**Kick-off: tracked programmable robot kit**

A consumer toy brand wants a first robot kit for children from eight up. We make it under contract, in the brand's name: 60,000 kits a year. The child builds a small tracked robot with a head and two posable arms. From a tablet it is then told to drive, steer, notice things ahead, light its eyes, make sounds and draw with a felt pen.

What it must do:

- Go together and come apart by hand. Only the battery cover may need a tool.
- Join the brand's other kits: 4.9 mm holes on an 8 mm grid, counterbored 6.2 mm by 0.8 mm at both ends, in pieces 7.8 mm deep.
- Fit a 200 mm cube with its arms folded, for the shelf and the storage box.
- Weigh no more than 500 g with cells.
- Run on 6 V from AA cells, at 2.5 W on average, for 3 hours.
- Drive at 0.1 m/s or more on fresh cells, and turn on the spot on a table top.
- Hold a 10 g pen in either hand with the arm stretched out. Pens are 8 to 9 mm thick.
- Take no harm when a child holds the tracks still with the motors running, or puts a cell in backwards.
- Survive a fall from a 0.8 m table. Coming apart is allowed, breaking is not.
- Meet EN 71-1 and EN 62115. No small part may come loose when the battery cover is opened.

Factory cost is to stay under 16 dollars without cells.

We are a plastic toy moulder with a hand assembly line. Our moulds take one material at a time and at most three slides. The line has screwdrivers, soldering irons and simple jigs, but no welding machines.

**Design reasoning**

Positions: x from the middle, y back from the bumper's row of holes, z up from the floor.

**1. What the tracks and arms must bear**

- The robot weighs 0.5 × 9.81 = 4.9 N. Turning on the spot drags the belts sideways. With friction 0.8 and 96 mm of belt on the table, that takes 0.8 × 4.9 × 96 / 4 = 94 N mm.
- The tracks stand 113 mm apart, so each pushes 0.83 N. At a belt radius of 15.5 mm this is 0.013 N m per track, the hardest normal driving load.
- An outstretched arm of about 12 g with a 10 g pen at 98 mm asks 0.006 + 0.010 = 0.016 N m of the shoulder.

**2. A frame the child can build, with a rail on each side of the belt**

A one-piece chassis tub would save pins, but leave little to build and nothing to share with other kits. I use beams on the 8 mm grid.

Each track runs between two rails. With an inner rail only, a 4.7 mm axle in a 4.9 mm hole, 6.2 mm long between its counterbores, could lean 0.2 / 6.2, or 1.8°, and walk the belt off. Between rails 32 mm apart, the lean falls to 0.2 / 32, or about 0.4°. A five-hole tie passes through each belt loop and joins the rails.

Hollow split pins in acetal join the beams; at the rear, cross axles with push-on bushes help. The pins' barbs are 5.3 mm across and ramped both ways, so a hand can pull them out again. Ribs 4.98 mm across take up the play in the holes.

**3. A belt that stays on without a tensioner**

A tensioner means more pieces and one more thing to set wrongly. The belt is a TPE loop moulded 5 mm short of its 289 mm path, so it is stretched 1.8 % when fitted. Its lugs, 1.2 mm high, sit in 12 grooves on each wheel. A flange outside and a toothed disc inside keep it in line.

**4. Gearing that fits between the rails and survives a hand**

The cost limit points to brushed 130-size motors without encoders. At 10,600 rpm free, 0.1 m/s allows at most 172:1; I take about 125:1 to have speed in hand.

- *Motor along the axle, spur gears.* Each motor with its shaft is 36.5 mm long. Two end to end make 73 mm, and four 1.5 mm case walls bring that to 79 mm. Only 72.2 mm lies between the inner rails.
- *Motor upright, driving a worm.* The module is 23.8 mm thick, and two fit side by side. This wins.

The train is 20 × 27/13 × 30/10 = 124.6. The free speed is 85 rpm, or 0.14 m/s. With 35 % efficiency, stall would give 0.0036 × 124.6 × 0.35 = 0.157 N m. The motor can bear 30 % of that for long, 0.047 N m, against the 0.013 needed.

A worm that is 44 % efficient does not drive back, so a child forcing the track could break teeth. The last gear therefore drives its hub through four springy fingers in eight notches. They slip at about 0.07 N m, an estimate to be tested. That is more than the motor bears for long, but it lasts only while the fingers climb out of their notches, 0.4 mm in every 5.1 mm. Between notches, with friction 0.15 and 45° flanks, they rub at 0.07 × 0.15 × 0.85 / 1.15 = 0.008 N m. For the motor's heat the mean is √((0.4 × 0.07² + 4.7 × 0.008²) / 5.1) = 0.021 N m, well within its 0.047. The board limits each motor to 0.5 A, about 0.5 / 0.8 × 0.157 = 0.10 N m, which is still enough to make the clutch slip.

**5. A torso that is also the battery box**

Four AA cells, the main board and the speaker share a box 64 × 70 × 33 mm. Its attitude matters:

- *Flat:* the shoulders sit about 55 mm up, only 19 mm above the belts, and a 40 mm upper arm cannot hang.
- *Upright:* the compartment opens sideways, and cells can roll out while the door is off.
- *Tilted 45°:* the shoulders are at 95 mm, the door faces up and back, and the cells stay put. I choose this.

The door hooks under the rim by two tongues. An M2.5 screw with a thin neck holds it, and the door's own tapped hole keeps the screw captive. Ribs beside each contact stand 0.7 mm proud of the plate. A normal pip of at least 1 mm reaches past them, but a reversed cell's flat end does not. A guard on the board backs this up.

**6. Holding a pen with unpowered arms**

A 17 g motor at each of the six arm joints would add 102 g to about 445 g and break the mass limit, besides its cost. Plain pin joints fold one way only and could not line two fists up with a pen. Each joint is a 7 mm ball between two springy acetal cheeks, held by friction.

New joints should hold about 0.03 N m, but creep may halve that to 0.015, and an outstretched arm asks 0.016 of the shoulder. A clip of 0.4 mm steel therefore presses each shoulder's cheeks together with 8 N. The ball bears on rings 2.3 mm in radius, at 41° to the push. With friction 0.2 the clip adds 2 × 0.2 × 8 / cos 41° × 0.0023 = 0.010 N m, so that a crept shoulder keeps 0.025. The clip's back lies under the arm's shell, clear of the ball's stem.

Each fist and the bumper guide have a 9.6 mm bore. The child sets the fists slightly out of line, and they pinch the pen against the guide. A pen standing in the guide is 79 mm from each shoulder at a height of 60 mm, within the 98 mm reach.

With the bore alone, one fist would leave a pen at least 0.6 mm loose, and an upright one would drop through. A springy tongue, moulded in one with the fist, therefore narrows the bore to 7.6 mm. It is 8 mm high, 0.92 mm thick on average and 11.6 mm long up to the pen. An 8 mm pen bends it by 0.4 mm, and it pushes back with 2200 × 8 × 0.92³ × 0.4 / (4 × 11.6³) = 0.9 N. With friction 0.2 on both sides of the pen this holds 0.35 N, and the pen weighs 0.1 N. A 9 mm pen bends the tongue by 1.4 mm and strains its 1 mm thick edge by 1.5 × 1 × 1.4 / 11.6², or 1.6 %. ABS bears only about 1 % when bent again and again, so the tongue must become longer or the fists acetal.

**7. Eyes, sensing and leads**

Light from the two LEDs must pass through the eyes, so the lenses are tinted PC. We cannot mould two materials at once, so they are glued into the white ABS head. The LEDs drawn are yellow, and the lenses' blue tint swallows most of that light: blue or white LEDs must replace them. These need about 3 V instead of 2, too near the 3.3 V of the board's outputs, so they must be fed from the 6 V.

An infrared emitter and receiver sit 42 mm up and 22 mm left of the middle, looking past the pen. Reading with the emitter on and off cancels room light.

Leads are loose single wires, pinched where they enter the head, the sensor and the motor cases, and plugged into the box. Motor plugs have two poles, head and sensor plugs three. The slide switch carries 0.5 A and the robot up to 1.2 A, so the switch only works a transistor.

**How the pieces are made**

- *Beams:* ABS. Those with crossing holes need two slides. Those with parallel holes come from plain two-plate moulds.
- *Shared moulds:* one three-hole block serves six places; two pin moulds make all 40 pins in four colours.
- *Cases, wheels, head shell and fists:* moulded ABS with draft.
- *Pins, axles, bushes and arm links:* moulded acetal, which springs and runs dry.
- *Gears:* acetal and PA6 in turn, so that like never rubs on like.
- *Belts:* TPE, stripped off the core without draft.
- *Cell contacts:* stamped spring steel, nickel plated, with coiled springs soldered on four of the five.
- *Shoulder clips:* stamped and bent from 0.4 mm spring steel, nickel plated.
- *Bought:* motors, 2 mm gear pins, speaker, switch, sockets and plugs, LEDs, a phototransistor, the door's screw and insert, and one size of 2.2 × 6.5 mm screw for every case.

**Assembly in the factory**

1. Press the worm on the motor. Lay gears, clutch and motor in one case half and screw on the other.
2. Fit speaker and board in the box front, contacts and insert in the back. Plug in the cell leads with the shells side by side, then close.
3. Glue lenses and crown into the head, slide in the light board, screw on the jaw.
4. Close the sensor case round its board.
5. Put a steel clip over the shoulder cheeks of each upper arm.

**Assembly by the child**

1. Join the motor modules to the rear frame, then add the inner rails, the front and rear cross beams and the bumper.
2. Build each track on its outer rail: tie, axles, bushes, wheels, belt, discs. Push it into the inner rail and the motor hub.
3. Add the middle cross beam, sensor, torso, head and arms.
4. Put in the cells, screw the door down and plug in the leads. Later cell changes need only the door.

**Check against the brief**

- *By hand:* pins should need about 16 N; they and the clipped shoulders are to be tested with children.
- *Other kits:* met; every beam is 7.8 mm deep and has the kit's 4.9 mm hole on the 8 mm grid, counterbored 6.2 × 0.8 mm at both ends. Box, motor cases and the feet of the torso brackets have only the outer counterbore; there the barb catches behind 7.8 − 0.8 = 7.0 mm of wall.
- *200 mm cube:* met. Width is 164 mm over the axle tips, height 164 mm, length about 170 mm with the fists folded.
- *500 g:* estimated at 445 g without leads; to be weighed.
- *6 V:* met, four cells in series give 4 × 1.5 = 6 V.
- *2.5 W:* turning takes about 0.13 A per motor, 1.6 W for both, leaving 0.9 W for the rest and the belts' drag; to be tested.
- *3 hours:* 7.5 Wh from four cells is near what alkaline cells give; to be tested.
- *0.1 m/s and turning on the spot:* by calculation 0.127 m/s even at the turning load, which uses 0.013 of the lasting 0.047 N m. The stretched belts' own drag is not in this; it has to be worked out from the TPE's stiffness, then tested.
- *Pen at arm's length:* to be tested, and the weakest point. By calculation a clipped shoulder still holds 0.025 N m after creep, against 0.016. That rests on the clip's 8 N; how far its legs must be bent inward to give it is to be found by trial. The clip adds about a third to a new joint's friction, so the arm is stiffer to pose. It must still snap on and off by hand, and come off in a fall before the ball's stem breaks; both are to be tested.
- *8 to 9 mm pens:* they pass the 9.6 mm bores and bend the fists' tongues aside. How well both fists line up with a standing pen and grip it is to be tested. So is the grip of one fist alone, above all on an 8 mm pen after a 9 mm one has stood there for days, since ABS creeps; the tongue's length or material has to be changed first.
- *Held tracks, reversed cells:* provided for by the clutch, current limit, ribs and guard; to be tested.
- *0.8 m fall, EN 71-1, EN 62115:* to be tested. The door screw stays captive.
- *Moulds and line:* met; no mould has more than the box front's three slides (chest end and both sides), each moulding is of one material, and all cases are screwed.
- *60,000 a year:* not shown. The pins alone are 2.4 million; cavities and line hours have to be worked out.
- *Tablet, sensing, sound, eyes:* planned with a Bluetooth module, the infrared pair, the speaker and blue or white LEDs instead of the yellow ones drawn. The board's circuit isn't in the model yet; range and loudness are to be tested.
- *16 dollars:* not costed, so still open; mouldings, bought parts and labour have to be priced before release. Shared moulds, brushed motors, timed moves and unpowered arms serve it.

Trade-offs I accept:

- Without encoders, distances drift as the cells run down.
- The bumper hangs on two single pins, and its guide on two more. At about 0.015 N m each over 24 mm, they hold the guide against 4 × 0.015 / 0.024 = 2.5 N. Driving against an obstacle can bring 0.8 × 4.9 = 3.9 N. The guide then shifts by a few millimetres, until the row of pieces between the two blue beams is taut, and the child pushes it back; how far it shifts is to be tested.
- The two motor plugs are alike. Swapped, they reverse the steering.
- The stretched belts bend the acetal axles all the time; creep there is to be tested.

design.py (build123d, millimetres) builds the pieces and their assembly, and ends with product, the parts list, where each made piece names the folder of its shop programs. Its other words: bodies: what moves as one, the first standing still; joins: how the copies of a body hold; joints: a tree, each at 0 in the pose drawn; couples: gears, screws, belts and cables; rolls: how it runs on the floor; cables: drawn only; order: each copy with the way it comes from, and how far; show: about six seconds of the product at work; along: threaded on before the wire is fixed; yearly: how many are made in a year; spec: the ratings, loads, sizes and flows of such a product; drives: what moves each axis; tools: tool points with their payload. Part 1 of 3:

FILE: design.py
"""Tracked programmable robot kit, built as the drawing droid: beams and split pins, two worm-geared tracks, a control box as torso."""

import math

from build123d import *


# The kit's system
PITCH = 8
BEAM = 7.8  # along a hole
FLAT_WIDTH = 7.4
HOLE = 4.9
RECESS, RECESS_DEPTH = 6.2, 0.8
CATCH = PITCH / 2 + BEAM / 2 - RECESS_DEPTH  # from a pin's collar to the face behind which its barb catches
PIN, PIN_BORE, PIN_WAIST, PIN_BARB, PIN_COLLAR = 4.8, 3, 2.7, 5.3, 5.9
PIN_SLOT, PIN_SLOT_LENGTH, PIN_TIP, PIN_RAMP = 1.2, 6.5, 0.45, 0.5
BARB_WIDTH = 4.2  # its flanks are cut back, so that they don't wedge in the hole
PIN_RIBS, RIB, RIB_SPAN = 4.98, 1, (3, 6.4)  # over the four friction ribs that take up a hole's play; their section; where they lie in a beam
PIN_FLAT = 2.5  # on the collar, so that the gate's stub clears the recess
PIN_BEAD, BEAD_SLOT = 5.1, (1.4, 13.4)  # on a long pin
AXLE, AXLE_RIB = 4.7, 1.8
GRIP = 0.04  # a cross bore is so much tighter than one pair of the axle's ribs and clear of the other, so that its hub springs oval
BUSH_GRIP, HALF_BUSH_GRIP = 0.06, 0.08  # thin sleeves spring more, and only their grip keeps them on
FUNNEL, FUNNEL_ANGLE = 0.5, 30  # at a cross bore's mouth
BUSH = 7
DRAFT, CORE_DRAFT = 1, 0.6
WALL = 1.5
PLAY = 0.1
SCREW, SCREW_LENGTH, SCREW_HEAD = 2.2, 6.5, 4.2  # thread-forming
PILOT, SCREW_HOLE, SCREW_WELL, BOSS, WELL_BOSS, SPIGOT = 1.7, 2.5, 4.7, 4.8, 6.9, 3.7
SCREW_SEAT = 2.4  # from a joint face to the screw's head

# Chassis: y = 0 is the bumper's row of holes
AXLE_Z = 18
LOW_Z, HIGH_Z = AXLE_Z - PITCH, AXLE_Z + PITCH
INNER_X, OUTER_X = 5 * PITCH, 9 * PITCH
IDLER_Y, DRIVE_Y = 2 * PITCH, 14 * PITCH
CROSS_Y, TIE_Y, DECK_Y = 3 * PITCH, 9 * PITCH, 11 * PITCH
BACK_Y = 18 * PITCH
BACK_MID_Z, BACK_TOP_Z = AXLE_Z + 2 * PITCH, AXLE_Z + 7 * PITCH
GUIDE_RING, GUIDE_DEPTH = 12, 5.5
PEN_BORE = 9.6  # of the guide and the fists, at its narrow end; in the fists a tongue narrows it further

# Running gear
WHEEL_LUGS = 12
WHEEL_R, WHEEL_RIM, WHEEL_WIDTH, FLANGE_R, FLANGE = 14.5, 2.5, 21.8, 16, 1
WHEEL_HUB, DISC_HUB = 17.7, 6  # their lengths, end to end on the axle
WHEEL_X = 67.9  # its outer face
LUG_HEIGHT, LUG_WIDTH, LUG_FLANK = 1.2, 2.2, 12
BELT_WIDTH, BELT_THICK, BELT_X = 20.6, 2, 46.2
BELT_R = WHEEL_R - 0.8  # inside, as moulded: the belt is 5 mm short of its path, and is stretched onto the wheels
TREAD_BASE, TREAD_TOP, TREAD_SLOT = 6.4, 3.6, (9, 1.2, 0.4)
DISC_TEETH, DISC_THICK, DISC_X = 32, 1.8, 44.1

# Motor module, about its output's axis, with x to the robot's rear and y up
MODULE_X, MODULE_HALF = 2 * PITCH, 11.9
MODULE_OUTLINE = [(-20, -8), (-16.5, -11.8), (30, -11.8), (36.6, -4), (36.6, 20), (26.8, 22.4), (26.8, 44.6), (8.2, 44.6), (8.2, 26.5), (2, 24), (-8, 12.5), (-20, 5.5)]
MODULE_HOLES = [(-2 * PITCH, 0), (BACK_Y - DRIVE_Y, 0), (BACK_Y - DRIVE_Y, BACK_MID_Z - AXLE_Z)]
MODULE_SCREWS = [(-12, -8.2), (23.5, -8.2), (4.2, 20.6)]
GEAR_MODULE, OUTPUT_MODULE, PINION_SHIFT = 0.5, 0.6, 0.3
WORM_WHEEL, FIRST_PINION, MIDDLE_WHEEL, SECOND_PINION, OUTPUT_WHEEL = 20, 13, 27, 10, 30
WORM_PITCH_R, WORM_LENGTH = 2.5, 7.6
MOTOR_RPM, MOTOR_STALL, MOTOR_DUTY = 10600, 0.0036, 0.3  # free; N m at 6 V; the share of it that the motor bears for long
GEAR_EFFICIENCY = 0.35  # greased: the worm 0.44, two spur stages and the plain bearings 0.8
GEAR_RATIO = WORM_WHEEL * MIDDLE_WHEEL / FIRST_PINION * OUTPUT_WHEEL / SECOND_PINION
MIDDLE_AT = ((SECOND_PINION + OUTPUT_WHEEL) * OUTPUT_MODULE / 2, 0)
FIRST_ANGLE = 100  # of the line from the middle cluster to the first
FIRST_AT = tuple(a + (FIRST_PINION + MIDDLE_WHEEL) * GEAR_MODULE / 2 * f(math.radians(FIRST_ANGLE)) for a, f in zip(MIDDLE_AT, (math.cos, math.sin)))
MOTOR_AT = (FIRST_AT[0] + WORM_WHEEL * GEAR_MODULE / 2 + WORM_PITCH_R, 15.9)  # the middle of its front face
MOTOR_ROUND, MOTOR_FLAT, MOTOR_LENGTH, MOTOR_SHAFT, SHAFT_OUT = 20, 15, 25, 2, 9.5  # size 130
GEAR_ROOM = 8.2  # half the room between the bosses
GEAR_PIN, GEAR_PIN_LENGTH, GEAR_PLAY = 2, 20, 0.08
GEAR_HUB, THRUST_RING, GATE_STEP = 7, 3.4, 0.4  # a cluster is gated on its hub's end, outside the case's boss and a step below the ring that runs on it
MIDDLE_Z = (3.6, 6.6)  # the middle wheel passes above the worm
MOTOR_WIRE, LEAD_Y = 1.2, MOTOR_AT[1] + MOTOR_LENGTH + 1
LEAD_NOTCH = (7, 10.4, LEAD_Y - 0.55, LEAD_Y + 0.55)  # it pinches the leads, so that no pull reaches the tags
JOURNAL, HUB, HUB_DRAFT, HUB_WEB = 7, 8.4, 0.5, 1  # the axle stops on the web
CLUTCH_BORE, CLUTCH_DRUM, CLUTCH_Z = 13, 14, (-8, -6.6, -5, -3)  # back, web, top of the notches, rim
FINGERS, NOTCHES, FINGER_THICK, FINGER_TIP, FINGER_FLANK, FINGER_BITE, FINGER_ROOT = 4, 8, 1.1, 1, 45, 0.35, (1.8, 3)
CLUTCH_SLIP = 0.07  # N m either way, greased; the motor gives 0.10 on half-used cells

# Control box, the torso: y runs down its length from the chest end, z from its front to its back
BOX_AT, BOX_TILT = (0, 43.4, 74.8), 45
BOX_LENGTH, BOX_THICK = 70, 33
BOX_SEAM, BOX_WALL, BOX_CORNER = 21, 1.6, 3
BOX_SIDE = [(28.6, 0), (31.7, 12), (32, BOX_SEAM)]  # half its width at three heights
BOX_BEVEL = (40, 6.5)  # the front falls away from this y, by so much
# The front's raised panels, right halves: brow, wing, and the bar along the bevel in two parts; each with its height
FRONT_PANELS = [
    ([(0.4, 3.5), (26, 3.5), (26, 5.5), (13, 10), (0.4, 10)], 0.5),
    ([(16, 14), (26, 15.5), (26, 19), (18, 31), (11.6, 23)], 0.5),
    ([(17, 32.5), (24.5, 32.5), (24.5, 38.5), (17, 38.5)], 0.5),
    ([(9, 32.5), (16.2, 32.5), (16.2, 38.5), (9, 38.5)], 0.9),
]
FRONT_CHIN, FRONT_BAR, BADGE = [(9.6, 23.5), (15.8, 31.7)], [(8.2, 32.5), (8.2, 38.5)], [(11.5, 11.5), (13.6, 14), (9.8, 22)]
CHEST_PIN_Z, CHEST_Y, NECK_Z = PITCH, -2 * PITCH, 4 * PITCH
DIMPLES = [(-3 * PITCH, 15), (3 * PITCH, 15)]
EAR_X, EAR_LENGTH, EAR_TOP = 14, 8, 29
SHOULDER = (5 * PITCH, -4, 25)
MOUNT_X, MOUNTS = 4.5 * PITCH, [(48, 10), (64, 10)]  # y, z of the side holes
BRACKET_PINS = (DECK_Y, 15 * PITCH)
CELL, CELL_LENGTH, CELL_PITCH = 14.3, 50.3, 14.6  # IEC LR6 (AA)
TUB_X, TUB_Y, TUB_FLOOR, TUB_WALL = 27.6, (7, 65.6), 16, 1.3  # the cell compartment
CELL_YS = [sum(TUB_Y) / 2 + (k - 1.5) * CELL_PITCH for k in range(4)]
CELL_WAYS = [(y, 1 - 2 * (k % 2)) for k, y in enumerate(CELL_YS)]  # the side of each cell's plus
CELL_Z = TUB_FLOOR + CELL / 2
CONTACT, CONTACT_WIDTH, CONTACT_TAIL, CONTACT_HEIGHT = 0.4, 9, 3, 12.4
# A grooved rib holds each edge of a contact. Its lip stands less proud than a cell's lowest pip (IEC LR6: 1), and keeps a reversed cell off the plate
GROOVE, LIP, LIP_REACH, LIP_HEIGHT = CONTACT + PLAY, 0.6, 0.8, 9
POLE_MARK, POLE_MARK_X = (1, 4.5), 21  # plus and minus in the floor
SPRING_WIRE, SPRING_OUTER, SPRING_FREE = 0.5, 5.4, 7.5
SPRING_FITTED = 2 * (TUB_X - CONTACT) - CELL_LENGTH
DOOR, DOOR_SCREW, DOOR_TAB, DOOR_SWING = 2.5, (0, 3.5), [(4, 0.3), (11, 6)], 6
TONGUES, TONGUE_LENGTH, TONGUE_Z = (8, 19), 2.2, (-0.8, 0.9)  # z from the door's ledge
LOCK, LOCK_LENGTH, LOCK_NECK, LOCK_HEAD, LOCK_SEAT = 2.5, 10, (1.8, 6), 5, 1.5  # the door's captive screw M2.5, and the door under its head
LOCK_PITCH, LOCK_HOLE, INSERT, INSERT_LENGTH = 0.45, 2.9, 3.5, 4
INSERT_SINK = LOCK_LENGTH - LOCK_SEAT - INSERT_LENGTH  # under the door's ledge: the undone screw's thread turns free between insert and door
BOX_JOINT = TUB_FLOOR - 1.9 - SCREW_SEAT  # the screws' heads lie below the cells
BOX_SCREWS = [(0, TUB_Y[0] + 2.9), (-19, (CELL_YS[2] + CELL_YS[3]) / 2), (19, (CELL_YS[2] + CELL_YS[3]) / 2)]
MAIN_X, MAIN_Y, MAIN_Z = 28, (8.5, 43), 6.4  # the main board
MAIN_SCREWS = [(-14, 13), (-14, 39), (21.5, 38.5)]
SOCKET_X = -25.5  # the row of pins of the JST PH sockets; their mouths lie in the skin, and the plugs' grips stand outside it
SOCKET_HEIGHT, PLUG_END = 4.8, 8.6
SOCKETS = {"head": (13.4, 3), "sensor": (22.5, 3), "right motor": (30.6, 2), "left motor": (37.7, 2)}  # y and poles
PORT_SLOT = (9, 41.1)  # in the side wall, round the four sockets
SUPPLY_AT, SPEAKER_PADS = (24.5, 12.2), (-6.5, 40.8)  # the middle of the cells' socket's pins, and of the speaker's wire holes
SWITCH_AT, SWITCH_TRAVEL, SWITCH_SLOT = (23.5, 25), 2, 6.4
SPEAKER, SPEAKER_THICK, SPEAKER_AT = 20, 3.6, (0, 55.5, 8)

# Infrared sensor, on a spacer on the tie beam; it looks forward over the bumper, left of the pen and the lower fist
SENSOR_AT, SENSOR_PINS = 22, (PITCH, 3 * PITCH)  # x of the middle between its eyes, and of its pins
SENSOR_LUGS = [x - SENSOR_AT for x in SENSOR_PINS]
SENSOR_X, SENSOR_Y, SENSOR_Z, SENSOR_SEAM = (-19, 13.4), (-23, -4), (-BEAM / 2, 14.6), PITCH - PLAY
SENSOR_EYES, SENSOR_BOARD_Y, SENSOR_BOARD = 4, -15.6, (19, 10)
SENSOR_CORNER, SENSOR_WINDOW, SENSOR_LEAD_Y, SENSOR_PADS = 3.5, 4.2, -10, (1.8, 3.6)  # the shading rib stands between two of the lead's solder joints
SENSOR_NOTCH = (SENSOR_X[0] - 1, SENSOR_X[0] + 2, SENSOR_LEAD_Y - 2.4, SENSOR_LEAD_Y + 2.4)
SENSOR_SCREWS = [(-15.3, -19.3), (9.7, -7.7)]

# Head: its origin lies between the eyes, and it is tipped forward
HEAD_AT, HEAD_TIP = (0, 40, 135.5), 12
FACE_Y, FACE_R, FACE_RAKE, FACE_WALL = -3.6, 65, 20, 1.8
HEAD_SEAM, HEAD_FRONT, HEAD_BACK = 4, -10, 45  # depth
# along the head: the corners of the right half of the hood, and of the jaw, from the seam on
HOOD_ROWS = [
    (HEAD_FRONT, [(34.6, 4), (34.4, 6.2), (29.4, 13.4), (24.6, 17), (16.5, 18.1), (12.4, 14.6)]),
    (8, [(35.6, 4), (35.2, 6.2), (29.8, 13.4), (24.6, 17), (16.5, 18.1), (12.4, 14.6)]),
    (16, [(36.6, 4), (36, 6.6), (31, 13.6), (25, 17.2), (16.6, 18.2), (12.4, 14.6)]),
    (38, [(35.4, 4), (35, 6.6), (31.8, 13.8), (25.8, 18), (17.2, 18.8), (12.4, 14.6)]),
    (HEAD_BACK, [(32.6, 4), (32.4, 6.6), (30.6, 13), (25.4, 17.8), (17.2, 18.8), (12.4, 14.6)]),
]
JAW_ROWS = [
    (HEAD_FRONT, [(36.4, 4), (36, -4.6), (30, -10.8), (22.5, -14), (14, -16)]),
    (16, [(37.4, 4), (37, -5.6), (30.5, -11.4), (22.5, -14.2), (14, -16)]),
    (38, [(35.4, 4), (34.6, -3), (29, -9), (21.5, -12), (13, -13.5)]),
    (HEAD_BACK, [(32.6, 4), (31.6, -1.5), (27, -6.5), (20, -9), (12, -10.5)]),
]
CHEEKS = [(9.8, -7.7), (15.7, -12), (22.6, -12), (29.6, -9.4), (35, -3.6), (35.3, 4)]  # the face's lower edge
BROW = [(35.5, 6.4), (30, 13.6), (24.7, 17.2), (16.4, 18.3), (12.3, 14.8)]  # its upper edge, a little proud of the roof
BEZEL = [(12.6, 11.4), (16.8, 15.4), (23.8, 14.4), (28, 11.4), (33, 5), (33, -2.8), (28.4, -7.8), (22.2, -10.2), (16.3, -10.2), (10.4, -5.9)]
BEZEL_HEIGHT = 1.2
EYE_X, EYE_Z, EYE, EYE_FLAT = 21.5, 0.2, 21, 7.8
CROWN = [(4.4, 5.6), (9.2, 10), (8.6, 40), (6.6, 44)]
CROWN_RIDGE = (3.4, 15, 43, 5.3)  # half its width, its ends, its top
STICKER_SEAT, STICKER_DEPTH = (13.2, 31, 9, 34), 0.4  # on each hump of the hood
BROW_STEPS = [(11.6, 12, 13, 1.8), (12, 13.4, 14.3, 1.5)]  # half width, bottom, top, and how proud of the face
NECK_RING, NECK_RING_BORE = 7, 4.4
CROWN_PEG, CROWN_PEGS = 2.7, [(0, 20), (0, 36)]
HEAD_SCREWS, HEAD_JOINT = [(-19, 31), (19, 31)], -3
LIGHT_Y, LIGHT_HALF, LIGHT_Z, LIGHT_PADS = 17, 27, (-5, 7), (0, 1)  # the light board
LEAD_HOLE, LEAD_HOLE_AT, CLEAT_TOP = 3, (-4, 24), -11
BOARD = 1.6

# Arms: every joint is a ball between two springy cheeks
LINK = 5 * PITCH
BALL, BALL_CORE = 7, 3
STEM, STEM_LENGTH, STEM_FLARE = 3.4, 4.4, 12  # beyond the cheeks it thickens toward its root
CHEEK, CHEEK_HOLE, CHEEK_LENGTH, FORK_HEIGHT, FORK_ROOT = 8, 4.6, 6.5, 10, 3
CHEEK_GAP = (6.1, 4.8)  # at the tip and at the root
# The ball sits in a raised ring round each cheek's hole, which is open toward the tip
SEAT, SEAT_OPEN, SEAT_SPRING = 5.3, 1.1, 0.25
SEAT_GAP = 2 * (math.sqrt((BALL / 2) ** 2 - (CHEEK_HOLE / 2) ** 2) - SEAT_SPRING)  # drawn closer than the ball lets it be
SHANK_WIDTH, SHANK_HEIGHT = 4.8, 6
CLIP, CLIP_PAD, CLIP_DIMPLE = 0.4, 6.8, 0.2  # the shoulder clip's steel, its round ends on the cheeks, and how deep they dip into the cheeks' holes
CLIP_BACK = (5, 9.3, 4.3)  # from x to x, and its outer y: beside the fork's root, under the arm's shell
SHELL_OFFSET = 11.5  # from the link's middle to the shell's crown
SHELL_WALL = 1.3
# along the shell from its axle: half its width, the depth of its skirts, the fall of its crown
SHELL_ROWS = [(-19, 6.8, 12, 1.4), (-12, 7.8, 12, 0.4), (-5, 8, 12.4, 0), (1, 7.6, 11.4, 0.1), (7, 6.5, 9, 0.6), (13, 5, 7, 1.5), (19.5, 3.2, 6, 2.8)]
# The raised plate on a shell's crown, one half, with two bars down each flank; the cap on its wide end; the rivet marks
SHELL_PLATE = [(-9, 7.2), (-6, 7.2), (-6, 3.6), (-2.5, 3.6), (-2.5, 7), (2.5, 6.4), (5.5, 2)]
SHELL_CAP, SHELL_RELIEF, SHELL_RIVETS = (11, -18), 0.35, [(-16.5, 2.8), (7, 3), (16.5, 1.5)]
CLAW_LENGTH, CLAW_DEPTH, CLAW_HEIGHT, CLAW_WALL = 23.5, 21.5, 20, 1.3
CLAW_AT = (7.5, -0.5)  # its wrist corner, from the ball
KNUCKLE_BANDS = [(0.3, 11), (0.5, 8)]  # two steps round the knuckles: how proud, and how wide
CLAW_RING, CLAW_RING_AT = 13, (10.5, 6.7)
PEN_TONGUE = (7, 9.5, 1)  # x of its free end, y of the face that presses on the pen, and its thickness
ARM_POSE = {-1: [(-50, 1, 74), (-4, -6, 57), (5, 1, 46)], 1: [(66, 1, -69), (-50, -9, -90), (195, -1, -15)]}


# Leads: their ways from the plugs in the box's right side
WIRE = 1.4
HEAD_LEAD = [(-46, 65, 75.5), (-58, 68, 75), (-67, 61, 65), (-62, 52, 58), (-50, 47, 58), (-38, 43, 64), (-27, 38, 78), (-15, 45, 88.5), (-7, 52.2, 92.8), (-1.5, 63, 103)]
# The sensor's slack is led behind the fists
SENSOR_LEAD = [(-46, 70.5, 70), (-58, 72.5, 69.5), (-66, 64, 59), (-60, 55, 52.5), (-49, 52, 53), (-36, 52, 54), (-20, 53, 46), (-10, 59, 43)]
MOTOR_LEADS = {
    -1: [(-42, 80, 66), (-37, 93, 73), (-22, 102, 66)],
    1: [(-42, 85, 60), (-37, 100, 67), (-20, 103, 73), (0, 102, 71), (12, 105, 64)],
}
# The cells' leads loop between board and compartment, so that the back shell can lie beside the front
PLUS_LEAD = [(22.5, 19, 13.7), (19.5, 26, 13.3), (13, 30, 12.6), (7, 26.5, 12.2), (6, 19.5, 12), (9.5, 14, 10.8)]
MINUS_LEAD = [(25.2, 50, 13.5), (21.5, 41, 13.4), (15, 35, 13), (5, 30, 12.6), (3.4, 19.5, 12), (8.5, 12.2, 10.8)]
X, Y, Z = Vector(1, 0, 0), Vector(0, 1, 0), Vector(0, 0, 1)
SIDES = (-1, 1)
CUT = Mode.SUBTRACT


def placed(at, x=X, z=Z):
    return Plane(at, x_dir=x, z_dir=z).location


def on_axis(at, direction):
    """The place of a pin, axle or bush, whose own axis is z."""
    return placed(at, Y if abs(direction.X) > 0.5 else X, direction)


def point(frame, *at):
    return (frame * Pos(*at)).position


def way_of(frame, direction):
    return point(frame, direction) - frame.position


def polar(r, angle):
    return r * math.cos(math.radians(angle)), r * math.sin(math.radians(angle))


def slope(angle):
    return math.tan(math.radians(angle))


def outline(points, r=0):
    """A polygon, its corners rounded to r."""
    with BuildSketch() as sketch:
        Polygon(*points, align=None)
        if r:
            fillet(sketch.vertices(), r)
    return sketch.face()


def both_halves(points):
    """The corners of an outline that is symmetric about x = 0, from those of its right half."""
    return [*points, *[(-x, y) for x, y in reversed(points)]]


def rect(x0, x1, y0, y1, r=0):
    (x0, x1), (y0, y1) = sorted((x0, x1)), sorted((y0, y1))
    return outline([(x0, y0), (x1, y0), (x1, y1), (x0, y1)], r)


def disc(d, x=0, y=0):
    with BuildSketch() as sketch:
        with Locations((x, y)):
            Circle(d / 2)
    return sketch.face()


def stadium(a, b, width):
    """A bar with round ends about the points a and b."""
    a, b = Vector(*a), Vector(*b)
    with BuildSketch() as sketch:
        with Locations((a + b) / 2):
            SlotCenterToCenter((b - a).length, width, rotation=math.degrees(math.atan2(b.Y - a.Y, b.X - a.X)))
    return sketch.face()


def pad(face, z0, z1, mode=Mode.ADD, draft=DRAFT, on=Plane.XY):
    """Extrudes a sketch from z0 to z1 above the plane; it narrows on the way by its draft."""
    foot = Plane(on.offset(z0).origin, z_dir=on.z_dir * (z1 - z0))
    solid = Solid.extrude(on.offset(z0) * face, on.z_dir * (z1 - z0))
    if draft:
        solid = solid.draft([f for f in solid.faces() if abs(f.normal_at().dot(on.z_dir)) < 0.5], foot, draft)
    add(solid, mode=mode)


def pad_both_ways(face, height, mode=Mode.ADD, draft=DRAFT, on=Plane.XY):
    for side in SIDES:
        pad(face, 0, side * height / 2, mode, draft, on)


def bore(d, at, z0, z1, on=Plane.XY):
    """A cored hole, d across at z0, that widens toward its mouth at z1."""
    pad(disc(d, *at), z0, z1, CUT, -CORE_DRAFT, on)


def turned(points, mode=Mode.ADD, on=Plane.XY):
    """Revolves a profile of (radius, height) about the plane's normal."""
    return revolve(on * (Plane.XZ * outline(points)), Axis(on.origin, on.z_dir), mode=mode)


def pin_hole():
    """The room of the kit's pin hole along z, with a recess at each end for a pin's collar or barb."""
    floor, top = BEAM / 2 - RECESS_DEPTH, BEAM / 2 + PLAY
    half = [(HOLE / 2 + floor * slope(CORE_DRAFT), floor), (RECESS / 2 - (top - floor) * slope(DRAFT), floor), (RECESS / 2, top), (0, top)]
    with BuildPart() as room:
        turned([(HOLE / 2, 0), *half, *[(r, -z) for r, z in reversed(half)]])
    return room.part


def screw_boss(at, joint, floor, d=BOSS):
    """The boss that takes a screw: from a floor to the joint face, with a spigot beyond and a pilot hole."""
    way = 1 if joint > floor else -1
    pad(disc(d, *at), joint, floor, draft=-CORE_DRAFT)
    pad(disc(SPIGOT, *at), joint, joint + way * 0.9)
    bore(PILOT, at, joint - way * (SCREW_LENGTH - SCREW_SEAT + 1.4), joint + way)


def screw_well(at, joint, skin):
    """The holes of the well in which a screw's head lies, open to the outside at skin."""
    way = 1 if skin > joint else -1
    bore(SCREW_WELL, at, joint + way * SCREW_SEAT, skin + way)
    bore(SCREW_HOLE, at, joint, joint + way * SCREW_SEAT)
    bore(SPIGOT + PLAY, at, joint + way, joint - way * PLAY)


def cross(rib, across):
    with BuildSketch() as sketch:
        Rectangle(2 * across, rib)
        Rectangle(rib, 2 * across)
        Circle(across / 2, mode=Mode.INTERSECT)
    return sketch.face()


def cross_bore(z0, z1, waist=None, on=Plane.XY, blunt=None, grip=GRIP):
    """The bore for a cross axle: cored from both ends, it grips at its waist. Each mouth but the blunt one is a funnel, which turns the axle into line."""
    waist = (z0 + z1) / 2 if waist is None else waist
    slot = AXLE_RIB + 0.04
    with BuildSketch() as section:
        add(cross(slot, AXLE - grip))
        add(rect(-slot / 2, slot / 2, -AXLE, AXLE) & disc(AXLE + 0.06))
    for end in {z0, z1} - {waist}:
        pad(section.face(), waist, end, CUT, -CORE_DRAFT, on)
        if end != blunt:
            pad(cross(slot, AXLE), end - math.copysign(FUNNEL, end - waist), end, CUT, -FUNNEL_ANGLE, on)


def gear(teeth, module, shift=0, backlash=0.08):
    """An involute gear of 20 degrees, with a tooth on +x; each flank is one arc."""
    alpha, pitch_r = math.radians(20), teeth * module / 2
    base, root, tip = pitch_r * math.cos(alpha), pitch_r - (1.25 - shift) * module, pitch_r + (1 + shift) * module
    involute = lambda a: math.tan(a) - a
    thick = module * (math.pi / 2 + 2 * shift * math.tan(alpha)) - backlash
    half = lambda r: math.degrees(thick / 2 / pitch_r + involute(alpha) - involute(math.acos(min(base / r, 1))))
    radii = (root, (root + tip) / 2, tip)
    with BuildSketch() as sketch:
        with BuildLine():
            for k in range(teeth):
                at = 360 * k / teeth
                rise, fall = ([polar(r, at + side * half(r)) for r in radii] for side in SIDES)
                ThreePointArc(*rise)
                Line(rise[2], fall[2])
                ThreePointArc(*reversed(fall))
                Line(fall[0], polar(root, at + 360 / teeth - half(root)))
        make_face()
    return sketch.face()


# ---- Beams, pins, axles and bushes


def flat_beam(holes):
    """A round-ended beam along x with all holes along z, cored between them."""
    with BuildPart() as pocket:
        pad(outline([(-0.6, 1.4), (0.6, 1.4), (1.4, 2.7), (-1.4, 2.7)]), BEAM / 2, 0.8)
    with BuildPart() as beam:
        pad_both_ways(stadium((0, 0), ((holes - 1) * PITCH, 0), FLAT_WIDTH + PLAY), BEAM)
        with Locations([(k * PITCH, 0) for k in range(holes)]):
            add(pin_hole(), mode=CUT)
        with Locations([Pos((k + 0.5) * PITCH, 0) * Rot(x, 0, z) for k in range(holes - 1) for x in (0, 180) for z in (0, 180)]):
            add(pocket.part, mode=CUT)
    return beam.part


def square_bar(holes):
    """The blank of a square beam: only its ends have draft, since slides form its sides."""
    x0, x1, lean = -BEAM / 2, (holes - 1) * PITCH + BEAM / 2, BEAM / 2 * slope(DRAFT)
    side = outline([(x0, 0), (x0 + lean, -BEAM / 2), (x1 - lean, -BEAM / 2), (x1, 0), (x1 - lean, BEAM / 2), (x0 + lean, BEAM / 2)])
    pad(side, -BEAM / 2, BEAM / 2, draft=0, on=Plane.XZ)


def frame_beam(holes):
    """A square beam along x whose holes run along z and y in turn; beside each hole, pockets bare its tube."""
    with BuildPart() as cell:
        for side in SIDES:
            for y in SIDES:
                pad(rect(-2.8, 2.8, y * 0.55, y * 2.4), side * BEAM / 2, side * 2.6)
        pad(disc(HOLE + 2), -BEAM, BEAM, CUT, 0, Plane.XZ)
    with BuildPart() as beam:
        square_bar(holes)
        with Locations([Pos(k * PITCH, 0) * Rot(90 * (k % 2), 0, 0) for k in range(holes)]):
            add(pin_hole(), mode=CUT)
            add(cell.part, rotation=(90, 0, 0), mode=CUT)
    return beam.part


def make_rail():
    return frame_beam(15)


def make_cross_beam():
    return frame_beam(11)


def make_tie_beam():
    return frame_beam(9)


def make_chest_beam():
    return frame_beam(5)


def make_back_beam():
    return frame_beam(3)


def make_breast_beam():
    half = RECESS / 2 - 0.3
    square = rect(-half, half, -half, half)
    with BuildSketch() as corners:
        add(square)
        Circle(RECESS / 2 - PLAY, mode=CUT)
        add(cross(1.6, 2 * RECESS), mode=CUT)
    with BuildPart() as beam:
        pad_both_ways(rect(-BEAM / 2, 2 * PITCH + BEAM / 2, -BEAM / 2, BEAM / 2), BEAM)
        with Locations([(k * PITCH, 0) for k in range(3)]):
            add(pin_hole(), mode=CUT)
        for side in SIDES:
            face, floor = side * BEAM / 2, side * (BEAM / 2 - RECESS_DEPTH)
            for k in (0, 2):  # the end holes stand as rings on four ribs in square recesses
                pad(Pos(k * PITCH, 0) * square, face, floor, CUT)
                for corner in corners.faces():
                    pad(Pos(k * PITCH, 0) * corner, face, floor - side * RECESS_DEPTH, CUT)
            pad(Pos(PITCH, 0) * cross(AXLE_RIB, RECESS + 0.6), face, floor, CUT)  # four notches round the middle hole
    return beam.part


def make_blue_beam():
    return flat_beam(7)


def make_bumper_block():
    return flat_beam(3)


def make_track_tie():
    return flat_beam(5)


def make_upright():
    return flat_beam(8)


def make_pen_guide():
    eye = 2 * PITCH
    with BuildPart() as guide:
        pad_both_ways(outline(both_halves([(3, -6.8), (eye, -2.8), (eye, 2.8), (3, 6.8)])), WALL)  # flange
        pad_both_ways(rect(-eye, eye, -0.7, 0.7), 5.6)  # web
        pad(disc(GUIDE_RING), 0, BEAM / 2)
        pad(disc(GUIDE_RING), 0, -GUIDE_DEPTH)
        for end in (BEAM / 2, -GUIDE_DEPTH):
            bore(PEN_BORE, (0, 0), 0, end)
        for side in SIDES:
            pad_both_ways(disc(BEAM, side * eye), BEAM)
        with Locations((-eye, 0), (eye, 0)):
            add(pin_hole(), mode=CUT)
    return guide.part


def barb(d, lead_in):
    """A ridge on each leg of a pin, d across at z = 0; it fades out toward the slot at x = 0, and is ramped both ways, so that a hand pulls it out again."""
    r, crown = PIN / 2, (d - BARB_WIDTH) / 2 + 0.02
    with BuildPart() as ridge:
        turned([(0, -PIN_RAMP), (r - 0.02, -PIN_RAMP), (d / 2, 0), (r - 0.02, lead_in), (0, lead_in)])
        pad(stadium((-crown, 0), (crown, 0), BARB_WIDTH), -1, 1, Mode.INTERSECT, 0)
    return ridge.part


def split_pin(layers):
    """A hollow pin along z with its collar at z = 0: one beam goes on below it, the others above."""
    collar = PITCH - CATCH - PLAY
    top, bottom = (layers - 1) * PITCH - PLAY, PLAY - PITCH
    ends = [Pos(0, 0, bottom) * Rot(180, 0, 0), Pos(0, 0, top) * Rot(0, 0, 90 * (layers - 2))]
    low, high = RIB_SPAN
    with BuildPart() as rib:
        turned([(0, low), (RIB / 2 - 0.15, low), (RIB / 2, low + 0.6), (RIB / 2, high - 0.6), (RIB / 2 - 0.15, high), (0, high)])
    with BuildPart() as pin:
        turned([(0, bottom), (PIN / 2 - 0.2, bottom), (PIN / 2, bottom + PIN_TIP), (PIN / 2, top - PIN_TIP), (PIN / 2 - 0.2, top), (0, top)])
        pad(disc(PIN_COLLAR), -collar, collar, draft=0)
        pad(rect(PIN_FLAT, PIN, -PIN, PIN), -collar, collar, CUT, 0)
        with Locations([end * Pos(0, 0, -PIN_TIP) for end in ends]):
            add(barb(PIN_BARB, PIN_TIP))
        with Locations([Rot(180, 0, 0), *[Pos(0, 0, k * PITCH) for k in range(layers - 1)]]):
            with PolarLocations((PIN_RIBS - RIB) / 2, 4, 45):
                add(rib.part)
        if layers > 2:  # a bead holds the middle beam; it springs on a long slot across that of the tip
            with Locations((0, 0, CATCH + PIN_TIP)):
                add(barb(PIN_BEAD, 0.8))
            pad(stadium((0, BEAD_SLOT[0] + PIN_SLOT / 2), (0, BEAD_SLOT[1] - PIN_SLOT / 2), PIN_SLOT), -PIN, PIN, CUT, 0, Plane.XZ)
        for end in ends:
            pad(stadium((0, PIN_SLOT / 2 - PIN_SLOT_LENGTH), (0, 1), PIN_SLOT), -PIN, PIN, CUT, 0, Plane(end * Plane.XZ.location))
        turned([(0, bottom), (PIN_BORE / 2, bottom), (PIN_WAIST / 2, 0), (PIN_BORE / 2, top), (0, top)], CUT)
    return pin.part


def make_pin():
    return split_pin(2)


def make_long_pin():
    return split_pin(3)


def cross_axle(pitches):
    """A cross axle along z, from 0."""
    r, z0, z1, lead = AXLE / 2, PLAY, pitches * PITCH - PLAY, 0.5
    with BuildPart() as axle:
        turned([(0, z0), (r - lead, z0), (r, z0 + lead), (r, z1 - lead), (r - lead, z1), (0, z1)])
        pad(cross(AXLE_RIB, AXLE + 1), 0, z1 + 1, Mode.INTERSECT, 0)
    return axle.part


def make_shell_axle():
    return cross_axle(2)


def make_idler_axle():
    return cross_axle(6)


def make_drive_axle():
    return cross_axle(8)


def make_back_axle():
    return cross_axle(13)


def make_long_back_axle():
    return cross_axle(14)


def bush(length, grip):
    r, edge = BUSH / 2, 0.3
    lean = length / 2 * slope(DRAFT)
    half = [(r - lean, length / 2 - edge), (r - lean - edge, length / 2), (0, length / 2)]
    with BuildPart() as part:
        turned([(r, 0), *half, *[(x, -z) for x, z in reversed(half)]])
        cross_bore(-length / 2, length / 2, grip=grip)
    return part.part


def make_bush():
    return bush(BEAM, BUSH_GRIP)


def make_half_bush():
    return bush(BEAM / 2, HALF_BUSH_GRIP)


# ---- Running gear


def lug(r, clearance=0):
    """A belt lug inside the radius r on +x, or the wheel's groove for it."""
    w, inner = LUG_WIDTH / 2 + clearance, r - LUG_HEIGHT - clearance
    tip, foot = w - (r - inner) * slope(LUG_FLANK), w + 0.5 * slope(LUG_FLANK)
    return outline([(inner, -tip), (r + 0.5, -foot), (r + 0.5, foot), (inner, tip)])


def make_wheel():
    """Its outer face is z = 0."""
    with BuildSketch() as rim:
        Circle(WHEEL_R)
        with PolarLocations(0, WHEEL_LUGS):
            add(lug(WHEEL_R, 0.2), mode=CUT)
    with BuildPart() as spoke:
        pad(rect(3, WHEEL_R - WHEEL_RIM + 0.6, -0.7, 0.7), 0, 7)
    with BuildPart() as wheel:
        pad(disc(2 * FLANGE_R), 0, FLANGE, draft=0)
        pad(rim.face(), FLANGE, WHEEL_WIDTH, draft=0.5)
        pad(disc(2 * (WHEEL_R - WHEEL_RIM)), WHEEL_WIDTH, 0, CUT, 0.5)
        with PolarLocations(0, 6):
            add(spoke.part)
        pad(disc(BEAM), 0, WHEEL_HUB, draft=CORE_DRAFT)
        cross_bore(0, WHEEL_HUB, waist=WHEEL_WIDTH / 2)  # under the middle of the belt
    return wheel.part


def make_guide_disc():
    """The toothed disc that keeps the belt on its wheel."""
    with BuildPart() as part:
        pad(gear(DISC_TEETH, 1), 0, DISC_THICK, draft=0)
        with PolarLocations(9, 6):
            Cylinder(3.4, 4 * DISC_THICK, mode=CUT)
        pad(disc(BEAM), DISC_THICK, DISC_HUB)
        cross_bore(0, DISC_HUB)
    return part.part


def make_track():
    """An endless ribbed rubber belt round the wheels at x = 0 and x = the wheelbase; its lugs have one pitch along its middle line."""
    base, back, middle = DRIVE_Y - IDLER_Y, BELT_R + BELT_THICK, BELT_R + BELT_THICK / 2
    count, bend = WHEEL_LUGS // 2 + base // PITCH, math.pi * middle / 2
    run = []
    for k in range(count):
        along = k * (base + 2 * bend) / count  # from the front tip
        x = min(max(along - bend, 0), base)
        run.append(Pos(x, 0) * Rot(0, 0, 180 - math.degrees((along - x) / middle)))
    stations = run + [Pos(base, 0) * Rot(0, 0, 180) * at for at in run]
    tread = outline([(back - 0.5, -TREAD_BASE / 2), (AXLE_Z, -TREAD_TOP / 2), (AXLE_Z, TREAD_TOP / 2), (back - 0.5, TREAD_BASE / 2)])
    with BuildSketch() as section:
        add(stadium((0, 0), (base, 0), 2 * back))
        add(stadium((0, 0), (base, 0), 2 * BELT_R), mode=CUT)
        with Locations(stations):
            add([tread, lug(BELT_R)])
    length, width, depth = TREAD_SLOT
    with BuildPart() as slot:
        pad(rect(-width / 2, width / 2, (BELT_WIDTH - length) / 2, (BELT_WIDTH + length) / 2), AXLE_Z, AXLE_Z - depth, draft=20, on=Plane.YZ)
    with BuildPart() as belt:
        extrude(section.sketch, amount=BELT_WIDTH)
        with Locations(stations):
            add(slot.part, mode=CUT)
    return belt.part


# ---- Motor module


def motor_room():
    with BuildPart() as room:
        pad(disc(MOTOR_ROUND + PLAY), 0, MOTOR_LENGTH, draft=0)
        pad(rect(-MOTOR_FLAT / 2 - PLAY, MOTOR_FLAT / 2 + PLAY, -11, 11), 0, MOTOR_LENGTH, Mode.INTERSECT, 0)
    return room.part


def module_half(way):
    """A tub from the seam at z = 0, with the motor's cradle and the bosses of output, gear pins and mounting holes."""
    skin, floor = way * MODULE_HALF, way * (MODULE_HALF - WALL)
    plan = outline(MODULE_OUTLINE, 2.5)
    x, y = MOTOR_AT
    along = Plane((x, y, 0), x_dir=X, z_dir=Y)  # the motor's axis
    pad(plan, 0, skin, draft=CORE_DRAFT)
    pad(Face(plan.outer_wire().offset_2d(0.1 - WALL)), 0, floor, CUT, CORE_DRAFT)
    for low in (y + 11, y + 20):  # cradle ribs
        pad(rect(x - MOTOR_FLAT / 2 - 1.2, x + MOTOR_FLAT / 2 + 1, low, low + 1.2), way * 6, floor, draft=-DRAFT)
    pad(rect(x - 4.2, x + MOTOR_FLAT / 2 + 4, y - 1.4, y - 0.2), 0, floor, draft=-CORE_DRAFT)  # under the motor's face
    add(along * motor_room(), mode=CUT)
    pad(disc(6 + PLAY), -2, 0, CUT, 0, along)
    pad(disc(JOURNAL + 3), way * GEAR_ROOM, floor, draft=-DRAFT)
    bore(JOURNAL + 2 * PLAY, (0, 0), way * GEAR_ROOM, skin)
    for at in (MIDDLE_AT, FIRST_AT):
        pad(disc(BOSS, *at), way * GEAR_ROOM, floor, draft=-DRAFT)
        pad(disc(GEAR_PIN + (PLAY if way > 0 else -0.03), *at), way * GEAR_ROOM, way * (GEAR_PIN_LENGTH / 2 + PLAY * (way > 0)), CUT, 0)
    for at in MODULE_HOLES:
        catch = way * (MODULE_HALF + PLAY - CATCH)
        pad(disc(FLAT_WIDTH + 0.4, *at), catch, floor, draft=-DRAFT)
        bore(HOLE, at, catch, skin)
        bore(RECESS, at, way * (MODULE_HALF - RECESS_DEPTH), skin)
    pad(rect(*LEAD_NOTCH), 0, way * 1.6, CUT)


def make_motor_case():
    with BuildPart() as case:
        module_half(-1)
        for at in MODULE_SCREWS:
            screw_boss(at, 0, WALL / 2 - MODULE_HALF, BOSS + 0.6)
    return case.part


def make_motor_cover():
    with BuildPart() as cover:
        module_half(1)
        for at in MODULE_SCREWS:
            pad(disc(WELL_BOSS - 0.3, *at), 0, MODULE_HALF - WALL / 2, draft=-CORE_DRAFT)
            screw_well(at, 0, MODULE_HALF)
    return cover.part


def make_worm():
    """One right-hand start about z, its middle at z = 0."""
    lead, half = math.pi * GEAR_MODULE, WORM_LENGTH / 2
    root, tip = WORM_PITCH_R - 1.25 * GEAR_MODULE, WORM_PITCH_R + GEAR_MODULE
    gap = lambda r: lead / 4 + 0.05 + (r - WORM_PITCH_R) * slope(20)  # half the groove's width
    with BuildPart() as groove:
        section = Plane.XZ * outline([(root, -gap(root)), (tip + 0.2, -gap(tip + 0.2)), (tip + 0.2, gap(tip + 0.2)), (root, gap(root))])
        sweep(section, path=Edge.make_helix(lead, lead, WORM_PITCH_R), is_frenet=True)
    with BuildPart() as worm:
        with Locations(Rot(0, 0, 45)):
            Cylinder(tip, WORM_LENGTH)
        for k in range(-3, 3):
            with Locations((0, 0, k * lead)):
                add(groove.part, mode=CUT, clean=False)
        pad(disc(MOTOR_SHAFT - 0.06), -half, half, CUT, 0)
    return worm.part


def gear_hub(start, way):
    end = way * (GEAR_ROOM - 0.2)
    pad(disc(GEAR_HUB), start, end - way * GATE_STEP)
    pad(disc(THRUST_RING), end - way * GATE_STEP, end)


def make_first_cluster():
    with BuildPart() as cluster:
        pad(gear(WORM_WHEEL, GEAR_MODULE, backlash=0.2), -1, 1, draft=0)
        pad(gear(FIRST_PINION, GEAR_MODULE, PINION_SHIFT), 1, 7, draft=0)
        pad(disc(4.4), 7, GEAR_ROOM - 0.2)
        gear_hub(-1, -1)
        pad(disc(GEAR_PIN + GEAR_PLAY), -GEAR_ROOM, GEAR_ROOM, CUT, 0)
    return cluster.part


def make_middle_cluster():
    with BuildPart() as cluster:
        pad(gear(MIDDLE_WHEEL, GEAR_MODULE, -PINION_SHIFT), *MIDDLE_Z, draft=0)
        pad(disc(8), MIDDLE_Z[0], CLUTCH_Z[-1] + 0.5)
        pad(gear(SECOND_PINION, OUTPUT_MODULE, PINION_SHIFT, backlash=0.04), CLUTCH_Z[-1] + 0.5, 0.2 - GEAR_ROOM, draft=0)
        gear_hub(MIDDLE_Z[1], 1)
        pad(disc(GEAR_PIN + GEAR_PLAY), -GEAR_ROOM, GEAR_ROOM, CUT, 0)
    return cluster.part


def clutch_finger(clearance=0):
    """The section of the finger on +x, or of its notch."""
    tip, half = CLUTCH_BORE / 2 + FINGER_BITE + clearance, FINGER_TIP / 2
    back, wide = tip - FINGER_THICK, half + FINGER_THICK * slope(FINGER_FLANK)
    return outline([(back, -wide), (tip, -half), (tip, half), (back, wide)])


def make_clutch_gear():
    """The last wheel: a drum with notches, out of which the hub's fingers spring when the track is held."""
    low, web, band, high = CLUTCH_Z
    seat = HUB - 2 * (sum(FINGER_ROOT) / 2 - web) * slope(HUB_DRAFT)  # the hub's size there
    with BuildSketch() as notched:
        Circle(CLUTCH_BORE / 2)
        with PolarLocations(0, NOTCHES):
            add(clutch_finger(0.05))
    with BuildPart() as wheel:
        pad(gear(OUTPUT_WHEEL, OUTPUT_MODULE, -PINION_SHIFT, backlash=0.12), low, high, draft=0)
        pad(notched.face(), web, band, CUT, -CORE_DRAFT)
        bore(CLUTCH_DRUM, (0, 0), band, high)
        bore(seat + GEAR_PLAY, (0, 0), web, low)
    return wheel.part


def make_output_hub():
    """A cross socket in each of two journals, and a flange from which the clutch's fingers reach into the drum."""
    (under, over), shoulder = FINGER_ROOT, GEAR_ROOM - 0.15
    middle = (under + over) / 2
    with BuildPart() as finger:
        pad(clutch_finger(), CLUTCH_Z[1] + PLAY, under, draft=-CORE_DRAFT)
    with BuildPart() as hub:
        pad_both_ways(disc(CLUTCH_DRUM + 0.4), over - under, on=Plane.XY.offset(middle))
        for side in SIDES:
            pad(disc(HUB), middle, side * shoulder, draft=HUB_DRAFT)
            pad(disc(JOURNAL), side * shoulder, side * (MODULE_HALF - PLAY), draft=CORE_DRAFT)
            cross_bore(side * HUB_WEB / 2, side * (MODULE_HALF - PLAY), waist=side * HUB_WEB / 2)
        with PolarLocations(0, FINGERS):
            add(finger.part)
    return hub.part


# ---- Control box


def box_body(wall=0):
    """The front shell as a solid; with a wall, the room inside it."""
    start, rise = BOX_BEVEL
    with BuildPart() as body:
        sections = [Pos(0, 0, z) * rect(wall - x, x - wall, wall + lean, BOX_LENGTH - wall - lean, BOX_CORNER - wall) for x, z in BOX_SIDE for lean in [(BOX_SEAM - z) * slope(DRAFT)]]
        loft(sections, ruled=True)
        pad(outline([(-1, -1), (-1, wall), (start, wall), (BOX_LENGTH + 1, rise + wall), (BOX_LENGTH + 1, -1)]), -40, 40, CUT, 0, Plane.YZ)
    return body.part


def pin_socket(on):
    """The kit's pin hole in a boss whose face is the plane; the barb catches on the wall's inner face."""
    depth = CATCH - PLAY
    bore(HOLE, (0, 0), -depth - 0.3, 0, on)
    bore(RECESS, (0, 0), -RECESS_DEPTH, PLAY, on)


def port_slot():
    """Open to the seam, so that the board goes in with its sockets."""
    with BuildPart() as slot:
        pad(rect(*PORT_SLOT, MAIN_Z + BOARD - PLAY, BOX_SEAM + 0.5), -MAIN_X - 0.5, -34, draft=-DRAFT, on=Plane.YZ)
    return slot.part


def switch_slot():
    """Open to the seam, so that the board goes in with its switch."""
    with BuildPart() as slot:
        pad(rect(SWITCH_AT[1] - SWITCH_SLOT / 2, SWITCH_AT[1] + SWITCH_SLOT / 2, MAIN_Z + BOARD + 0.8, BOX_SEAM + 0.5), MAIN_X + 0.5, 34, draft=-DRAFT, on=Plane.YZ)
    return slot.part


def ear_cover(side):
    """A shelf at the seam that closes the back shell's hollow ear."""
    with BuildPart() as cover:
        pad(rect(side * EAR_X, side * (BOX_SIDE[-1][0] - 0.2), BOX_SEAM - 1.8, BOX_SEAM + 1), -BOX_CORNER, EAR_LENGTH - PLAY, on=Plane.XZ)
        split(bisect_by=Plane.XY.offset(BOX_SEAM), keep=Keep.BOTTOM)
    return cover.part


def make_box_front():
    end, inner = Plane.XZ, MOUNT_X - CATCH  # the chest end; the inner face of the side bosses
    with BuildPart() as room:
        add(box_body(BOX_WALL))
        for side in SIDES:  # pads behind the pin holes and the dimples
            pad(rect(side * PITCH - 3.8, side * PITCH + 3.8, -1, CATCH - PITCH / 2), CHEST_PIN_Z + 3.8, 0, CUT, -CORE_DRAFT)
            pad(rect(side * 19.8, side * 33, -1, 3.4), 19, 0, CUT, -CORE_DRAFT)
            for y, z in MOUNTS:
                pad(rect(side * inner, side * 33, y - 3.8, y + 4.6), z + 3.8, 0, CUT, -CORE_DRAFT)
    with BuildPart() as front:
        add(box_body())
        for side in SIDES:  # a chest plate, and the bosses of the pin holes
            pad(outline([(side * x, z) for x, z in ((14, 1.2), (26, 1.2), (26.8, 9.5), (20, 9.5), (17.5, 5), (14, 4))]), -1, 0.7, on=end, draft=15)
            pad(disc(FLAT_WIDTH, side * PITCH, CHEST_PIN_Z), -1, BEAM / 2, on=end)
            add(ear_cover(side))
            for at in MOUNTS:
                pad(disc(FLAT_WIDTH + 0.2, *at), side * 29.6, side * (MOUNT_X - PLAY), on=Plane.YZ)
        pad(rect(-14.5, 14.5, 1.2, 3), -1, 0.5, on=end, draft=15)
        for corners, height in FRONT_PANELS:
            for side in SIDES:
                pad(outline([(side * x, y) for x, y in corners]), 0, -height, draft=25)
        pad(outline(both_halves(FRONT_CHIN)), 0, -0.5, draft=25)
        pad(outline(both_halves(FRONT_BAR)), 0, -1.2, draft=25)
        pad(outline(both_halves(BADGE)), 0, 0.4, CUT, 25)  # the seat of the badge
        add(room.part, mode=CUT)
        for side in SIDES:
            pin_socket(Plane((side * PITCH, -BEAM / 2, CHEST_PIN_Z), z_dir=-Y))
            for y, z in MOUNTS:
                pin_socket(Plane((side * (MOUNT_X - PLAY), y, z), z_dir=side * X))
        for at in DIMPLES:
            bore(RECESS, at, -2.2, 1, end)
        for at in BOX_SCREWS:
            screw_boss(at, BOX_JOINT, 1 if at[1] < BOX_BEVEL[0] else 3.4)
        for at in MAIN_SCREWS:
            pad(disc(BOSS, *at), MAIN_Z, 1, draft=-DRAFT)
            bore(PILOT, at, 0.95, MAIN_Z)
        x, y, z = SPEAKER_AT
        with BuildPart() as seat:
            pad(disc(SPEAKER + 2.6, x, y), z + 2, 1, draft=-CORE_DRAFT)
            bore(SPEAKER + 0.2, (x, y), z, z + 2)
            bore(SPEAKER - 1.8, (x, y), 0, z)
            add(box_body(BOX_WALL / 2), mode=Mode.INTERSECT)
        for k in range(-2, 3):  # grille
            pad(stadium((3 * k, y - 6 + abs(k)), (3 * k, y + 6 - abs(k)), 1.4), z, 0, CUT, -DRAFT)
        add([port_slot(), switch_slot()], mode=CUT)
    return front.part


def contact_width(bridge):
    return CONTACT_WIDTH + CELL_PITCH * bridge


def contact_places():
    """Side and y of each contact's tail, and whether it bridges two cells; the cells lie head to tail."""
    between = [(a + b) / 2 for a, b in zip(CELL_YS, CELL_YS[1:])]
    return [(1, CELL_YS[0], False), (-1, between[0], True), (1, between[1], True), (-1, between[2], True), (1, CELL_YS[3], False)]


def tongue_window(side):
    """Under the rim, for one of the door's tongues; its sides lean, since the mould's halves shut on them."""
    roof, floor = BOX_THICK - DOOR + TONGUE_Z[1] + PLAY, TUB_FLOOR - TUB_WALL - 1
    (x0, x1), lean = TONGUES, (roof - floor) * slope(3.5)
    with BuildPart() as window:
        sections = [(roof, 0, TUB_Y[1] + PLAY), (floor, lean, TUB_Y[1] + PLAY - lean)]
        loft([Pos(0, 0, z) * rect(side * (x0 - out), side * (x1 + out), y, BOX_LENGTH - BOX_WALL - 0.2 + out / 6) for z, out, y in sections])
    return window.part

def make_box_back():
    half, top, (y0, y1) = BOX_SIDE[-1][0], BOX_THICK, TUB_Y
    under, ledge = TUB_FLOOR - TUB_WALL, BOX_THICK - DOOR
    with BuildPart() as back:
        pad(rect(-half, half, 0, BOX_LENGTH, BOX_CORNER), BOX_SEAM, top)
        chamfer(back.faces().sort_by(Axis.Z)[-1].edges(), 1)
        for side in SIDES:
            pad(rect(side * EAR_X, side * half, -EAR_LENGTH, 4, 1), BOX_SEAM, EAR_TOP)
        pad(rect(BOX_WALL - half, half - BOX_WALL, BOX_WALL, BOX_LENGTH - BOX_WALL, 1.4), BOX_SEAM, ledge - 1.1, CUT, CORE_DRAFT)
        pad(rect(-TUB_X - TUB_WALL, TUB_X + TUB_WALL, y0 - TUB_WALL, y1 + TUB_WALL, 1), under, ledge, draft=-CORE_DRAFT)
        pad(rect(-INSERT, INSERT, 1, y0 - 0.5), ledge - INSERT_SINK - INSERT_LENGTH, ledge, draft=-CORE_DRAFT)  # boss of the door's screw
        pad(rect(-TUB_X, TUB_X, y0, y1), TUB_FLOOR, top, CUT, -CORE_DRAFT)
        pad(rect(-TUB_X - 1.2, TUB_X + 1.2, y0 - 1.4, y1), ledge, top, CUT, -DRAFT)  # the door's rebate
        pad(outline(both_halves([(DOOR_TAB[0][0] - 1, -1), (DOOR_TAB[1][0] + 0.5, DOOR_TAB[1][1])])), ledge, top, CUT, -DRAFT)
        bore(LOCK_HOLE, DOOR_SCREW, ledge - INSERT_SINK, ledge)
        pad(disc(INSERT, *DOOR_SCREW), ledge - INSERT_SINK, BOX_SEAM, CUT, 0)  # the insert is set from inside, and the screw draws it against its shoulder
        for side in SIDES:
            pad(rect(side * (EAR_X + BOX_WALL), side * (half - BOX_WALL), BOX_WALL - EAR_LENGTH, 0), BOX_SEAM, EAR_TOP - BOX_WALL, CUT)
            add(tongue_window(side), mode=CUT)
            centre = Plane((side * SHOULDER[0], *SHOULDER[1:]), x_dir=-side * X, z_dir=Z)
            pad(disc(BEAM - 0.4, *SHOULDER[1:]), side * (half - 1), side * (SHOULDER[0] - CHEEK / 2 - 1), on=Plane.YZ, draft=0)
            add(ball_stud(CHEEK / 2 + 1.5, centre))
        for y in CELL_YS[:-1]:  # ribs between the cells
            pad(rect(-14, 14, y + CELL_PITCH / 2 - 0.6, y + CELL_PITCH / 2 + 0.6), TUB_FLOOR, TUB_FLOOR + 3.6)
        for at in BOX_SCREWS:
            pad(disc(WELL_BOSS, *at), BOX_JOINT, under + PLAY, draft=-CORE_DRAFT)
            screw_well(at, BOX_JOINT, TUB_FLOOR)
        for side, y, bridge in contact_places():
            pad(rect(side * (TUB_X - 1), side * TUB_X, y - CONTACT_TAIL / 2, y + CONTACT_TAIL / 2), under - 1, TUB_FLOOR, CUT, 0)
            edge, face = contact_width(bridge) / 2 + PLAY, TUB_X - GROOVE
            rib = [(TUB_X + 0.5, edge), (face, edge), (face, edge - LIP_REACH), (face - LIP, edge - LIP_REACH), (face - LIP, edge + WALL - 0.3), (TUB_X + 0.5, edge + WALL - 0.3)]
            for way in SIDES:
                pad(outline([(side * x, y + way * along) for x, along in rib]), TUB_FLOOR, TUB_FLOOR + LIP_HEIGHT, draft=0.5)
        for y, plus in CELL_WAYS:
            stroke, length = POLE_MARK
            pad(Pos(plus * POLE_MARK_X, y) * cross(stroke, length), TUB_FLOOR, TUB_FLOOR - 0.3, CUT, 10)
            pad(Pos(-plus * POLE_MARK_X, y) * rect(-stroke / 2, stroke / 2, -length / 2, length / 2), TUB_FLOOR, TUB_FLOOR - 0.3, CUT, 10)
        # a flap closes each of the front shell's slots, above the sockets and above the switch
        y = SWITCH_AT[1]
        for side, (a, b), clear in ((-1, PORT_SLOT, SOCKET_HEIGHT + 0.2), (1, (y - SWITCH_SLOT / 2, y + SWITCH_SLOT / 2), 4.2)):
            pad(rect(side * (half - BOX_WALL), side * (half - PLAY), a + PLAY, b - PLAY), BOX_SEAM + 0.5, MAIN_Z + BOARD + clear)
    return back.part


def make_battery_door():
    """Its tongues go under the rim at the box's lower end; it swings shut about them, and is screwed down at its tab."""
    (y0, y1), ledge = TUB_Y, BOX_THICK - DOOR
    low, high = (ledge + z for z in TONGUE_Z)
    with BuildPart() as door:
        pad(rect(-TUB_X - 1, TUB_X + 1, y0 - 1.2, y1 - 0.3, 1), ledge, BOX_THICK)
        pad(outline(both_halves(DOOR_TAB)), ledge, BOX_THICK)
        pad(stadium(DOOR_SCREW, (0, -2), LOCK_HEAD + 0.4), ledge + LOCK_SEAT, BOX_THICK, CUT, -DRAFT)
        # tapped: the screw is wound through once; then its neck runs free here, and its thread keeps it in the door
        pad(disc(LOCK, *DOOR_SCREW), ledge, ledge + LOCK_SEAT, CUT, 0)
        for side in SIDES:
            tongue = [(y1 - 3.4, ledge), (y1 - 2, low), (y1 + TONGUE_LENGTH, low), (y1 + TONGUE_LENGTH, high - 0.3), (y1 + TONGUE_LENGTH - 0.5, high), (y1 - 3.4, high)]
            pad(outline(tongue), side * (TONGUES[0] + 0.3), side * (TONGUES[1] - 0.3), draft=0, on=Plane.YZ)
        for k in range(4):  # grip
            pad(stadium((-7, y0 + 6 + 3 * k), (7, y0 + 6 + 3 * k), 1.4), BOX_THICK, BOX_THICK - 0.4, CUT, 10)
    return door.part


def contact_outline(bridge):
    """Flat, standing on the compartment's floor at y = 0, with a barbed tail through it."""
    half, tail = contact_width(bridge) / 2, CONTACT_TAIL / 2 - 0.05
    return both_halves([(tail - 0.3, -2.9), (tail + 0.2, -TUB_WALL - 0.6), (tail + 0.2, -TUB_WALL - PLAY), (tail, -TUB_WALL - PLAY), (tail, 0), (half, 0), (half, CONTACT_HEIGHT - 1), (half - 1, CONTACT_HEIGHT)])


def make_bridge_contact():
    with BuildPart() as contact:
        pad(outline(contact_outline(True)), 0, CONTACT, draft=0)
    return contact.part


def make_end_contact():
    with BuildPart() as contact:
        pad(outline(contact_outline(False)), 0, CONTACT, draft=0)
    return contact.part


def make_cell_spring():
    with BuildPart() as spring:
        pad(disc(SPRING_OUTER), 0, SPRING_FITTED, draft=0)
        pad(disc(SPRING_OUTER - 2 * SPRING_WIRE), 0, SPRING_FITTED, CUT, 0)
    return spring.part
